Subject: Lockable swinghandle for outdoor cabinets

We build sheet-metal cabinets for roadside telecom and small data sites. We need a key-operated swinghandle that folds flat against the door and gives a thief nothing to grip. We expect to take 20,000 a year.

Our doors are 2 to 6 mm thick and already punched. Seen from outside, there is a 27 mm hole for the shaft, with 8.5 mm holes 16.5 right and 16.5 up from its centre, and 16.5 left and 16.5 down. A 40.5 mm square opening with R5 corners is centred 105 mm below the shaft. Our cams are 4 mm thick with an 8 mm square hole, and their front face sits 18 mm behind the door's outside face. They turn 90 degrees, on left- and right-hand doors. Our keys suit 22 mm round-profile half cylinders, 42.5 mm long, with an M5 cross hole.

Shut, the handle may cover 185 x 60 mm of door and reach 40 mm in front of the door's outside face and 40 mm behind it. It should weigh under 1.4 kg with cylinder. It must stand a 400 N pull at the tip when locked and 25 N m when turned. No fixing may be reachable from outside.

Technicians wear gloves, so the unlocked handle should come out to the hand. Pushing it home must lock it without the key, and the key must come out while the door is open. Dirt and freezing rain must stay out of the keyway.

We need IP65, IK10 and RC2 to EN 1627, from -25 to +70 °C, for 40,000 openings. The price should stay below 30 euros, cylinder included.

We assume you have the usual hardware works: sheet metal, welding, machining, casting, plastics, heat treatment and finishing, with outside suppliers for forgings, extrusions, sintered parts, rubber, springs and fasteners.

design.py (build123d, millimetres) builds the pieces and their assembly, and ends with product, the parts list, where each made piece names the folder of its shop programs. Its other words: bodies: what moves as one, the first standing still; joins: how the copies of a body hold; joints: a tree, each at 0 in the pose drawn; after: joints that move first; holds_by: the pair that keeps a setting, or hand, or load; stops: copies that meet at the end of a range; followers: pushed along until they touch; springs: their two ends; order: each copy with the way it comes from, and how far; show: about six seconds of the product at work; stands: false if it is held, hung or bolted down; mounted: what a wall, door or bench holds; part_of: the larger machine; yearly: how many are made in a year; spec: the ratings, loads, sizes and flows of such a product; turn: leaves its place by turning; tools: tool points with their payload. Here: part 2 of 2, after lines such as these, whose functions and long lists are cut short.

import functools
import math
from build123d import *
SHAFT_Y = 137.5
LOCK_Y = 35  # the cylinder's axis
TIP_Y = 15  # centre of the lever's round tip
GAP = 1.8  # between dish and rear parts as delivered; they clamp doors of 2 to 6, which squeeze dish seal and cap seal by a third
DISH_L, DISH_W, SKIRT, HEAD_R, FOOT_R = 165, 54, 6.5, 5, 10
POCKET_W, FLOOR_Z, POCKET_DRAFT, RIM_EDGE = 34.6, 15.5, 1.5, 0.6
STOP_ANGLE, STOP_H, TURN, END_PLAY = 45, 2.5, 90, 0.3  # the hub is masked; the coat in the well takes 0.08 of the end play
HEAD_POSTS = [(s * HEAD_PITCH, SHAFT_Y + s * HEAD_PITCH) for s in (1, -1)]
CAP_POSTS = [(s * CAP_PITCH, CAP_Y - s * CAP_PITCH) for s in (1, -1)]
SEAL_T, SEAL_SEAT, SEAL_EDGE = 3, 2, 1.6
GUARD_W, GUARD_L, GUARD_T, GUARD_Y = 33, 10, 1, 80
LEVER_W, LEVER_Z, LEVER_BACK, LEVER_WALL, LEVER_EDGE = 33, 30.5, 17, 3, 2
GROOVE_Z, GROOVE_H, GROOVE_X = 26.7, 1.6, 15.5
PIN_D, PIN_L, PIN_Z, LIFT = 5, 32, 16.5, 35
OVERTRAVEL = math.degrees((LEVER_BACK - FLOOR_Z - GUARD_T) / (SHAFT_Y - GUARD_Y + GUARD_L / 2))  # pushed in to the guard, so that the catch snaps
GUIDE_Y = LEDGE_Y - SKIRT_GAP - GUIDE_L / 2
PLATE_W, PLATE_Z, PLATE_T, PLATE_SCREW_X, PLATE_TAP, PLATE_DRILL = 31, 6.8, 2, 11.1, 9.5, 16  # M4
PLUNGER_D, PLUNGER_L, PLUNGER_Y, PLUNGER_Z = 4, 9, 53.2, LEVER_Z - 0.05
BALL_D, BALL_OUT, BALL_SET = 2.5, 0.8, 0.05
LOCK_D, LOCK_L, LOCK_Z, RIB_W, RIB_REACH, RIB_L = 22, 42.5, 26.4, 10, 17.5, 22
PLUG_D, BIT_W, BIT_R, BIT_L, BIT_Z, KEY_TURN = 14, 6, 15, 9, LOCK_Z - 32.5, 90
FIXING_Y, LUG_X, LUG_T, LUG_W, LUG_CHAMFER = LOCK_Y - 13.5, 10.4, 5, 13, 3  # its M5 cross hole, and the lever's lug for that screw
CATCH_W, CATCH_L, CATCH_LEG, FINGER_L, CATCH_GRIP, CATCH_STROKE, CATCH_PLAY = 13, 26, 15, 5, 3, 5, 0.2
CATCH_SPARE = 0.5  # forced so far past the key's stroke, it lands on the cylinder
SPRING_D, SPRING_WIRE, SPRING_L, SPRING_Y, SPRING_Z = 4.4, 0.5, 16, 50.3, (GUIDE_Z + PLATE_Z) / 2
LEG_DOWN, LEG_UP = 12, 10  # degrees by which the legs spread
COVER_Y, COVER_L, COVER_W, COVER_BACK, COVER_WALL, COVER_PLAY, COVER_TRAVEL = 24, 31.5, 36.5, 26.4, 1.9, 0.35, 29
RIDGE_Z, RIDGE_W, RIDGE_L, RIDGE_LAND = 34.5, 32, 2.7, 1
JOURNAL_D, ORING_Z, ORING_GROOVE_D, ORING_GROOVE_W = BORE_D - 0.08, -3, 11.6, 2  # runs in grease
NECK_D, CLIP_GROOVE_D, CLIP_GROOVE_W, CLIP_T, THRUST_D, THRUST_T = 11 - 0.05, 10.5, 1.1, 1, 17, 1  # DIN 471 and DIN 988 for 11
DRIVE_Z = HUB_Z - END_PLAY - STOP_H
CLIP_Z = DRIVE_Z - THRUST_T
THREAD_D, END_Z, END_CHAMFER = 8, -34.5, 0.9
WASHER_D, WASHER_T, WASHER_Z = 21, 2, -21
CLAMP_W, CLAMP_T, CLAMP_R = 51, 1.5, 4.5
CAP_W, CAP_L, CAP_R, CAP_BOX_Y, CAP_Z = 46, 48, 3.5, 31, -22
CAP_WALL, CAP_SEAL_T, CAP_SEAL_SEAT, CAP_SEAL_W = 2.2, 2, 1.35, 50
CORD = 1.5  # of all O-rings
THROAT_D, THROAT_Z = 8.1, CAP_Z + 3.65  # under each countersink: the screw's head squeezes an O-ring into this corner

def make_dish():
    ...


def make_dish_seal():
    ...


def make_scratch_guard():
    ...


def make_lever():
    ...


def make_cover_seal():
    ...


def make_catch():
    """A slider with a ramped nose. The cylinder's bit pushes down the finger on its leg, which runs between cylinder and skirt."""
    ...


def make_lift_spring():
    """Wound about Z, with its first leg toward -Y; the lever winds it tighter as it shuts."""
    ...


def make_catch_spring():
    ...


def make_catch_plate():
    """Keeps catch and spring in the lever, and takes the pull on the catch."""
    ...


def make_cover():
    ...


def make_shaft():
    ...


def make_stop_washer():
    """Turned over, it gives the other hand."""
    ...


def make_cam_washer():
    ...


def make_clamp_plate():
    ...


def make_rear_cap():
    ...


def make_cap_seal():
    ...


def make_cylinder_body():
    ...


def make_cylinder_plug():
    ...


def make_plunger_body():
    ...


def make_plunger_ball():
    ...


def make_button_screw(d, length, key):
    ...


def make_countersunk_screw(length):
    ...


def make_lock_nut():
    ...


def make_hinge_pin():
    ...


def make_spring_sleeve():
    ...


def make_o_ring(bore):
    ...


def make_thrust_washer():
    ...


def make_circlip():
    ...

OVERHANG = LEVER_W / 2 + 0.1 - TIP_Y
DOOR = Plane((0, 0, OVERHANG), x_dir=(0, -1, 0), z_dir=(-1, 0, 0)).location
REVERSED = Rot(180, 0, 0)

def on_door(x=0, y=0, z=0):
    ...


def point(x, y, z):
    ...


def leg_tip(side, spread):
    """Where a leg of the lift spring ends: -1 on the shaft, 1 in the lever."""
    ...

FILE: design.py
if __name__ == "__main__":
    clamp_screw, cap_screw, plate_screw = make_button_screw(5, 12, 3), make_countersunk_screw(30), make_button_screw(4, 10, 2.5)
    assembly = Compound(children=[
        DOOR * make_dish(),  # Dish-1
        on_door(z=SEAL_SEAT - SEAL_T) * make_dish_seal(),  # Dish seal-1
        on_door(0, GUARD_Y, FLOOR_Z) * make_scratch_guard(),  # Scratch guard-1
        DOOR * make_lever(),  # Lever-1
        DOOR * make_cover(),  # Cover-1
        on_door(0, LOCK_Y) * make_cover_seal(),  # Cover seal-1
        on_door(0, PLUNGER_Y, PLUNGER_Z) * make_plunger_body(),  # Plunger body-1
        on_door(0, PLUNGER_Y, PLUNGER_Z) * make_plunger_ball(),  # Plunger ball-1
        on_door(0, LOCK_Y) * make_cylinder_body(),  # Cylinder body-1
        on_door(0, LOCK_Y) * make_cylinder_plug(),  # Cylinder plug-1
        on_door(-LUG_X, FIXING_Y, BIT_Z) * Rot(0, -90, 0) * make_countersunk_screw(12),  # Cylinder screw-1
        DOOR * make_catch(),  # Catch-1
        on_door(0, SPRING_Y, SPRING_Z) * Rot(-90, 0, 0) * make_catch_spring(),  # Catch spring-1
        on_door(0, GUIDE_Y, PLATE_Z - PLATE_T) * make_catch_plate(),  # Catch plate-1
        *[on_door(x, GUIDE_Y, PLATE_Z - PLATE_T) * REVERSED * plate_screw for x in (PLATE_SCREW_X, -PLATE_SCREW_X)],  # Plate screw
        on_door(0, SHAFT_Y) * make_shaft(),  # Shaft-1
        on_door(-PIN_L / 2, SHAFT_Y, PIN_Z) * Rot(0, 90, 0) * make_hinge_pin(),  # Hinge pin-1
        on_door(0, SHAFT_Y, PIN_Z) * Plane.YZ.location * make_spring_sleeve(),  # Spring sleeve-1
        on_door(0, SHAFT_Y, PIN_Z) * Plane.YZ.location * Rot(0, 0, LEG_DOWN - 90) * make_lift_spring(),  # Lift spring-1
        on_door(0, SHAFT_Y, ORING_Z) * make_o_ring(11),  # Shaft seal-1
        on_door(0, SHAFT_Y, DRIVE_Z) * make_stop_washer(),  # Stop washer-1
        on_door(0, SHAFT_Y, DRIVE_Z - THRUST_T) * make_thrust_washer(),  # Thrust washer-1
        on_door(0, SHAFT_Y, CLIP_Z - CLIP_T) * make_circlip(),  # Circlip-1
        on_door(0, SHAFT_Y, WASHER_Z - WASHER_T) * make_cam_washer(),  # Cam washer-1
        on_door(0, SHAFT_Y, WASHER_Z - WASHER_T) * REVERSED * Rot(0, 0, 30) * make_lock_nut(),  # Lock nut-1
        on_door(0, SHAFT_Y, -GAP - CLAMP_T) * make_clamp_plate(),  # Clamp plate-1
        *[on_door(x, y, -GAP - CLAMP_T) * REVERSED * clamp_screw for x, y in HEAD_POSTS],  # Clamp screw
        DOOR * make_rear_cap(),  # Rear cap-1
        on_door(0, CAP_BOX_Y, -GAP - CAP_SEAL_SEAT) * make_cap_seal(),  # Cap seal-1
        *[on_door(x, y, THROAT_Z - 0.42 * CORD) * make_o_ring(5.5) for x, y in CAP_POSTS],  # Screw seal
        *[on_door(x, y, CAP_Z) * REVERSED * cap_screw for x, y in CAP_POSTS],  # Cap screw
    ])

GREY, BLACK = "#c4c7c5 paint", "#2b2b2b paint"
OUT, IN, RISE, SIDE = [-1, 0, 0], [1, 0, 0], [0, 0, 1], [0, 1, 0]
LOCK = "half cylinder, 22 mm round profile, 42.5 long, drill-protected"
PLUNGER = "ball plunger M4 x 9, slot, stainless, 4 to 9 N"

product = {
    "name": "Swinghandle cabinet door lock",
    "yearly": 20000,
    "part_of": "cabinet door",
    "stands": False,
    "mounted": ["Dish-1"],
    "pieces": {
        "Dish": {"folder": "dish", "material": "zinc", "finish": GREY},
        "Lever": {"folder": "lever", "material": "zinc", "finish": GREY},
        "Cover": {"folder": "cover", "material": "polycarbonate", "finish": "#c4c7c5 plastic"},  # siloxane-modified, UV-stabilised
        "Catch": {"folder": "catch", "material": "zinc", "finish": "nickel"},
        "Catch spring": {"folder": "catch_spring", "material": "stainless steel 304", "finish": "stainless steel"},
        "Lift spring": {"folder": "lift_spring", "material": "stainless spring steel 301", "finish": "stainless steel"},
        "Catch plate": {"folder": "catch_plate", "material": "steel C45", "finish": "zinc steel"},
        "Shaft": {"folder": "shaft", "material": "alloy steel 42CrMo4", "finish": "zinc steel"},
        "Stop washer": {"folder": "stop_washer", "material": "steel C45", "finish": "zinc steel"},
        "Cam washer": {"folder": "cam_washer", "material": "steel DC01", "finish": "zinc steel"},
        "Clamp plate": {"folder": "clamp_plate", "material": "steel DC01", "finish": BLACK},
        "Rear cap": {"folder": "rear_cap", "material": "zinc", "finish": BLACK},
        "Dish seal": {"folder": "dish_seal", "material": "foam", "finish": "black foam"},
        "Cap seal": {"folder": "cap_seal", "material": "foam", "finish": "black foam"},
        "Cover seal": {"folder": "cover_seal", "material": "rubber EPDM", "finish": "black rubber"},
        "Scratch guard": {"folder": "scratch_guard", "material": "rubber EPDM", "finish": "black rubber"},
        "Cylinder body": {"bought": LOCK, "material": "brass", "finish": "nickel", "grams": 80,
                          "threads": [{"male": False, "d": 5, "pitch": 0.8, "from": [-RIB_W / 2, FIXING_Y - LOCK_Y, BIT_Z], "to": [RIB_W / 2, FIXING_Y - LOCK_Y, BIT_Z]}]},
        "Cylinder plug": {"bought": LOCK, "material": "brass", "finish": "nickel", "grams": 50},
        "Plunger body": {"bought": PLUNGER, "material": "stainless steel", "finish": "stainless steel", "grams": 0.67,
                         "threads": [{"male": True, "d": PLUNGER_D, "pitch": 0.7, "from": [0, 0, -PLUNGER_L], "to": [0, 0, 0]}]},
        "Plunger ball": {"bought": PLUNGER, "material": "hardened stainless steel", "finish": "stainless steel", "grams": 0.06},
        # The screws and the plunger have a locking patch on their threads
        "Cylinder screw": {"bought": "ISO10642 M5x12", "finish": "stainless steel"},
        "Plate screw": {"bought": "ISO7380 M4x10", "finish": "stainless steel"},
        "Clamp screw": {"bought": "ISO7380 M5x12", "finish": "zinc steel"},
        "Cap screw": {"bought": "ISO10642 M5x30", "finish": "zinc steel"},
        "Hinge pin": {"bought": "hardened dowel pin 5 m6 x 32, stainless C1, ISO 8734", "material": "hardened stainless steel 420", "finish": "stainless steel", "grams": 4.9},
        "Spring sleeve": {"bought": "plain bush 5 x 7 x 10, plastic", "material": "acetal (POM)", "finish": "grey plastic", "grams": 0.25},
        "Shaft seal": {"bought": "ORING 11x1.5", "material": "rubber NBR"},
        "Screw seal": {"bought": "ORING 5.5x1.5", "material": "rubber NBR"},
        "Thrust washer": {"bought": "shim ring 11 x 17 x 1, steel, DIN 988", "material": "mild steel", "finish": "zinc steel", "grams": 1},
        "Circlip": {"bought": "shaft circlip DIN 471 11 x 1, groove 10.5 x 1.1", "material": "spring steel", "finish": "blackened spring steel", "grams": 0.47},
        "Lock nut": {"bought": "ISO7040 M8", "finish": "zinc steel"},
    },
    "bodies": {
        "dish": ["Dish-1"],
        "shaft": ["Shaft-1", "Hinge pin-1", "Spring sleeve-1", "Lift spring-1", "Shaft seal-1", "Stop washer-1", "Thrust washer-1", "Circlip-1", "Cam washer-1", "Lock nut-1"],
        "lever": ["Lever-1", "Cover seal-1", "Plunger body-1", "Cylinder body-1", "Cylinder screw-1", "Catch spring-1", "Catch plate-1", "Plate screw-1", "Plate screw-2"],
        "cover": ["Cover-1"],
        "ball": ["Plunger ball-1"],
        "plug": ["Cylinder plug-1"],
        "catch": ["Catch-1"],
    },
    "joins": [
        ["Hinge pin-1", "Shaft-1", "press"],
        ["Circlip-1", "Shaft-1", "snap"],
        ["Cover-1", "Lever-1", "snap"],
        ["Dish seal-1", "Dish-1", "glue"],
        ["Scratch guard-1", "Dish-1", "glue"],
        ["Cap seal-1", "Rear cap-1", "glue"],
    ],
    "joints": [
        # This is one hand of door; with the stop washer turned over, the shaft turns as far the other way
        {"name": "turn", "type": "hinge", "on": "dish", "moves": "shaft", "at": point(0, SHAFT_Y, 0), "axis": OUT, "range": [0, TURN],
         "after": {"lift": LIFT}, "holds_by": "hand"},
        {"name": "lift", "type": "hinge", "on": "shaft", "moves": "lever", "at": point(0, SHAFT_Y, PIN_Z), "axis": SIDE, "range": [-OVERTRAVEL, LIFT],
         "after": {"cover": COVER_TRAVEL, "key": KEY_TURN}, "holds_by": ["Catch-1", "Dish-1"]},
        {"name": "cover", "type": "slide", "on": "lever", "moves": "cover", "at": point(0, COVER_Y, GROOVE_Z), "axis": RISE, "range": [0, COVER_TRAVEL],
         "holds_by": ["Plunger ball-1", "Cover-1"]},
        {"name": "detent", "type": "slide", "on": "lever", "moves": "ball", "at": point(0, PLUNGER_Y, PLUNGER_Z), "axis": IN, "range": [-BALL_SET, BALL_OUT - BALL_SET]},
        # The hand turns the key against the catch's spring, until the lever springs out
        {"name": "key", "type": "hinge", "on": "lever", "moves": "plug", "at": point(0, LOCK_Y, LOCK_Z), "axis": IN, "range": [0, KEY_TURN],
         "after": {"cover": COVER_TRAVEL}},
        {"name": "catch", "type": "slide", "on": "lever", "moves": "catch", "at": point(0, GUIDE_Y, SPRING_Z), "axis": RISE, "range": [-CATCH_STROKE - CATCH_SPARE, 0]},
    ],
    "stops": [
        {"joint": "turn", "at": 0, "between": ["Stop washer-1", "Dish-1"]},
        {"joint": "turn", "at": TURN, "between": ["Stop washer-1", "Dish-1"]},
        {"joint": "lift", "at": -OVERTRAVEL, "between": ["Lever-1", "Scratch guard-1"]},
        {"joint": "lift", "at": LIFT, "between": ["Lever-1", "Shaft-1"]},
        {"joint": "cover", "at": 0, "between": ["Cover-1", "Lever-1"]},
        {"joint": "cover", "at": COVER_TRAVEL, "between": ["Cover-1", "Lever-1"]},
        {"joint": "catch", "at": 0, "between": ["Catch-1", "Lever-1"]},
        {"joint": "catch", "at": -CATCH_STROKE - CATCH_SPARE, "between": ["Catch-1", "Cylinder body-1"]},
    ],
    "followers": [
        {"joint": "catch", "between": ["Catch-1", "Cylinder plug-1"], "toward": 1},
        {"joint": "detent", "between": ["Plunger ball-1", "Cover-1"], "toward": -1},
    ],
    "springs": [
        {"copy": "Catch spring-1", "from": ["lever", point(0, SPRING_Y, SPRING_Z)], "to": ["catch", point(0, SPRING_Y + SPRING_L, SPRING_Z)]},
        {"copy": "Lift spring-1", "from": ["shaft", leg_tip(-1, LEG_DOWN)], "to": ["lever", leg_tip(1, LEG_UP)]},
    ],
    "order": [
        {"put": ["Dish-1"]},
        {"put": ["Scratch guard-1"], "from": OUT, "travel": 15},
        {"group": "handle", "steps": [
            {"put": ["Lever-1"]},
            {"put": ["Plunger body-1", "Plunger ball-1"], "from": IN, "travel": 50},
            {"put": ["Cover seal-1"], "from": IN, "travel": 45},
            {"put": ["Cylinder body-1", "Cylinder plug-1"], "from": IN, "travel": 45},
            {"put": ["Cylinder screw-1"], "from": SIDE, "travel": 30},
            {"put": ["Cover-1"], "from": OUT, "travel": 10},
            {"group": "spring", "steps": [{"put": ["Lift spring-1"]}, {"put": ["Spring sleeve-1"], "from": SIDE, "travel": 15}]},
            {"put": ["@spring"], "from": IN, "travel": 40},
            {"put": ["Shaft-1"], "from": IN, "travel": 40},
            {"put": ["Hinge pin-1"], "from": SIDE, "travel": 40},
            {"put": ["Shaft seal-1"], "from": IN, "travel": 45},
        ]},
        {"put": ["@handle"], "from": OUT, "travel": 65},
        {"put": ["Stop washer-1"], "from": IN, "travel": 30},
        {"put": ["Thrust washer-1"], "from": IN, "travel": 30},
        {"put": ["Circlip-1"], "from": IN, "travel": 30},
        {"put": ["Catch-1"], "from": IN, "travel": 50},
        {"put": ["Catch spring-1"], "from": IN, "travel": 50},
        {"put": ["Catch plate-1"], "from": IN, "travel": 50},
        {"put": ["Plate screw-1", "Plate screw-2"], "from": IN, "travel": 55},
        {"put": ["Dish seal-1"], "from": IN, "travel": 40},
        {"put": ["Clamp plate-1"], "from": IN, "travel": 40},
        {"put": ["Clamp screw-1", "Clamp screw-2"], "from": IN, "travel": 50},
        {"group": "cap", "steps": [{"put": ["Rear cap-1"]}, {"put": ["Cap seal-1"], "from": OUT, "travel": 10}]},
        {"put": ["@cap"], "from": IN, "travel": 40},
        {"put": ["Screw seal-1", "Screw seal-2"], "from": IN, "travel": 15},
        {"put": ["Cap screw-1", "Cap screw-2"], "from": IN, "travel": 50},
        {"put": ["Cam washer-1"], "from": IN, "travel": 20},
        {"put": ["Lock nut-1"], "from": IN, "travel": 20},
    ],
    "show": [
        {"move": {"cover": COVER_TRAVEL}, "seconds": 0.8},
        {"move": {"key": KEY_TURN}, "seconds": 0.7},
        {"move": {"lift": LIFT}, "seconds": 0.5},
        {"move": {"turn": TURN}, "seconds": 1.1},
        {"move": {"turn": 0}, "seconds": 1},
        {"move": {"lift": 0}, "seconds": 0.9},
        {"move": {"key": 0}, "seconds": 0.4},
        {"move": {"cover": 0}, "seconds": 0.6},
    ],

    "spec": {
        "size": [RIDGE_Z - END_Z, DISH_W, DISH_L + OVERHANG],
        "grams": 1140,
        "ip": 65,
        "mates": [["Shaft-1", "M8"]],
        "swap": {"pull": OUT, "grip": "Lever-1", "tools": True, "undo": ["Lock nut-1", "Clamp screw-1", "Clamp screw-2", "Cap screw-1", "Cap screw-2"]},
        "loads": [{"on": "Lever-1", "newtons": 400, "way": OUT, "at": point(0, TIP_Y, LEVER_BACK)},
                  {"joint": "lift", "newtons": 400}, {"joint": "turn", "newton_metres": 25}],
    },
}
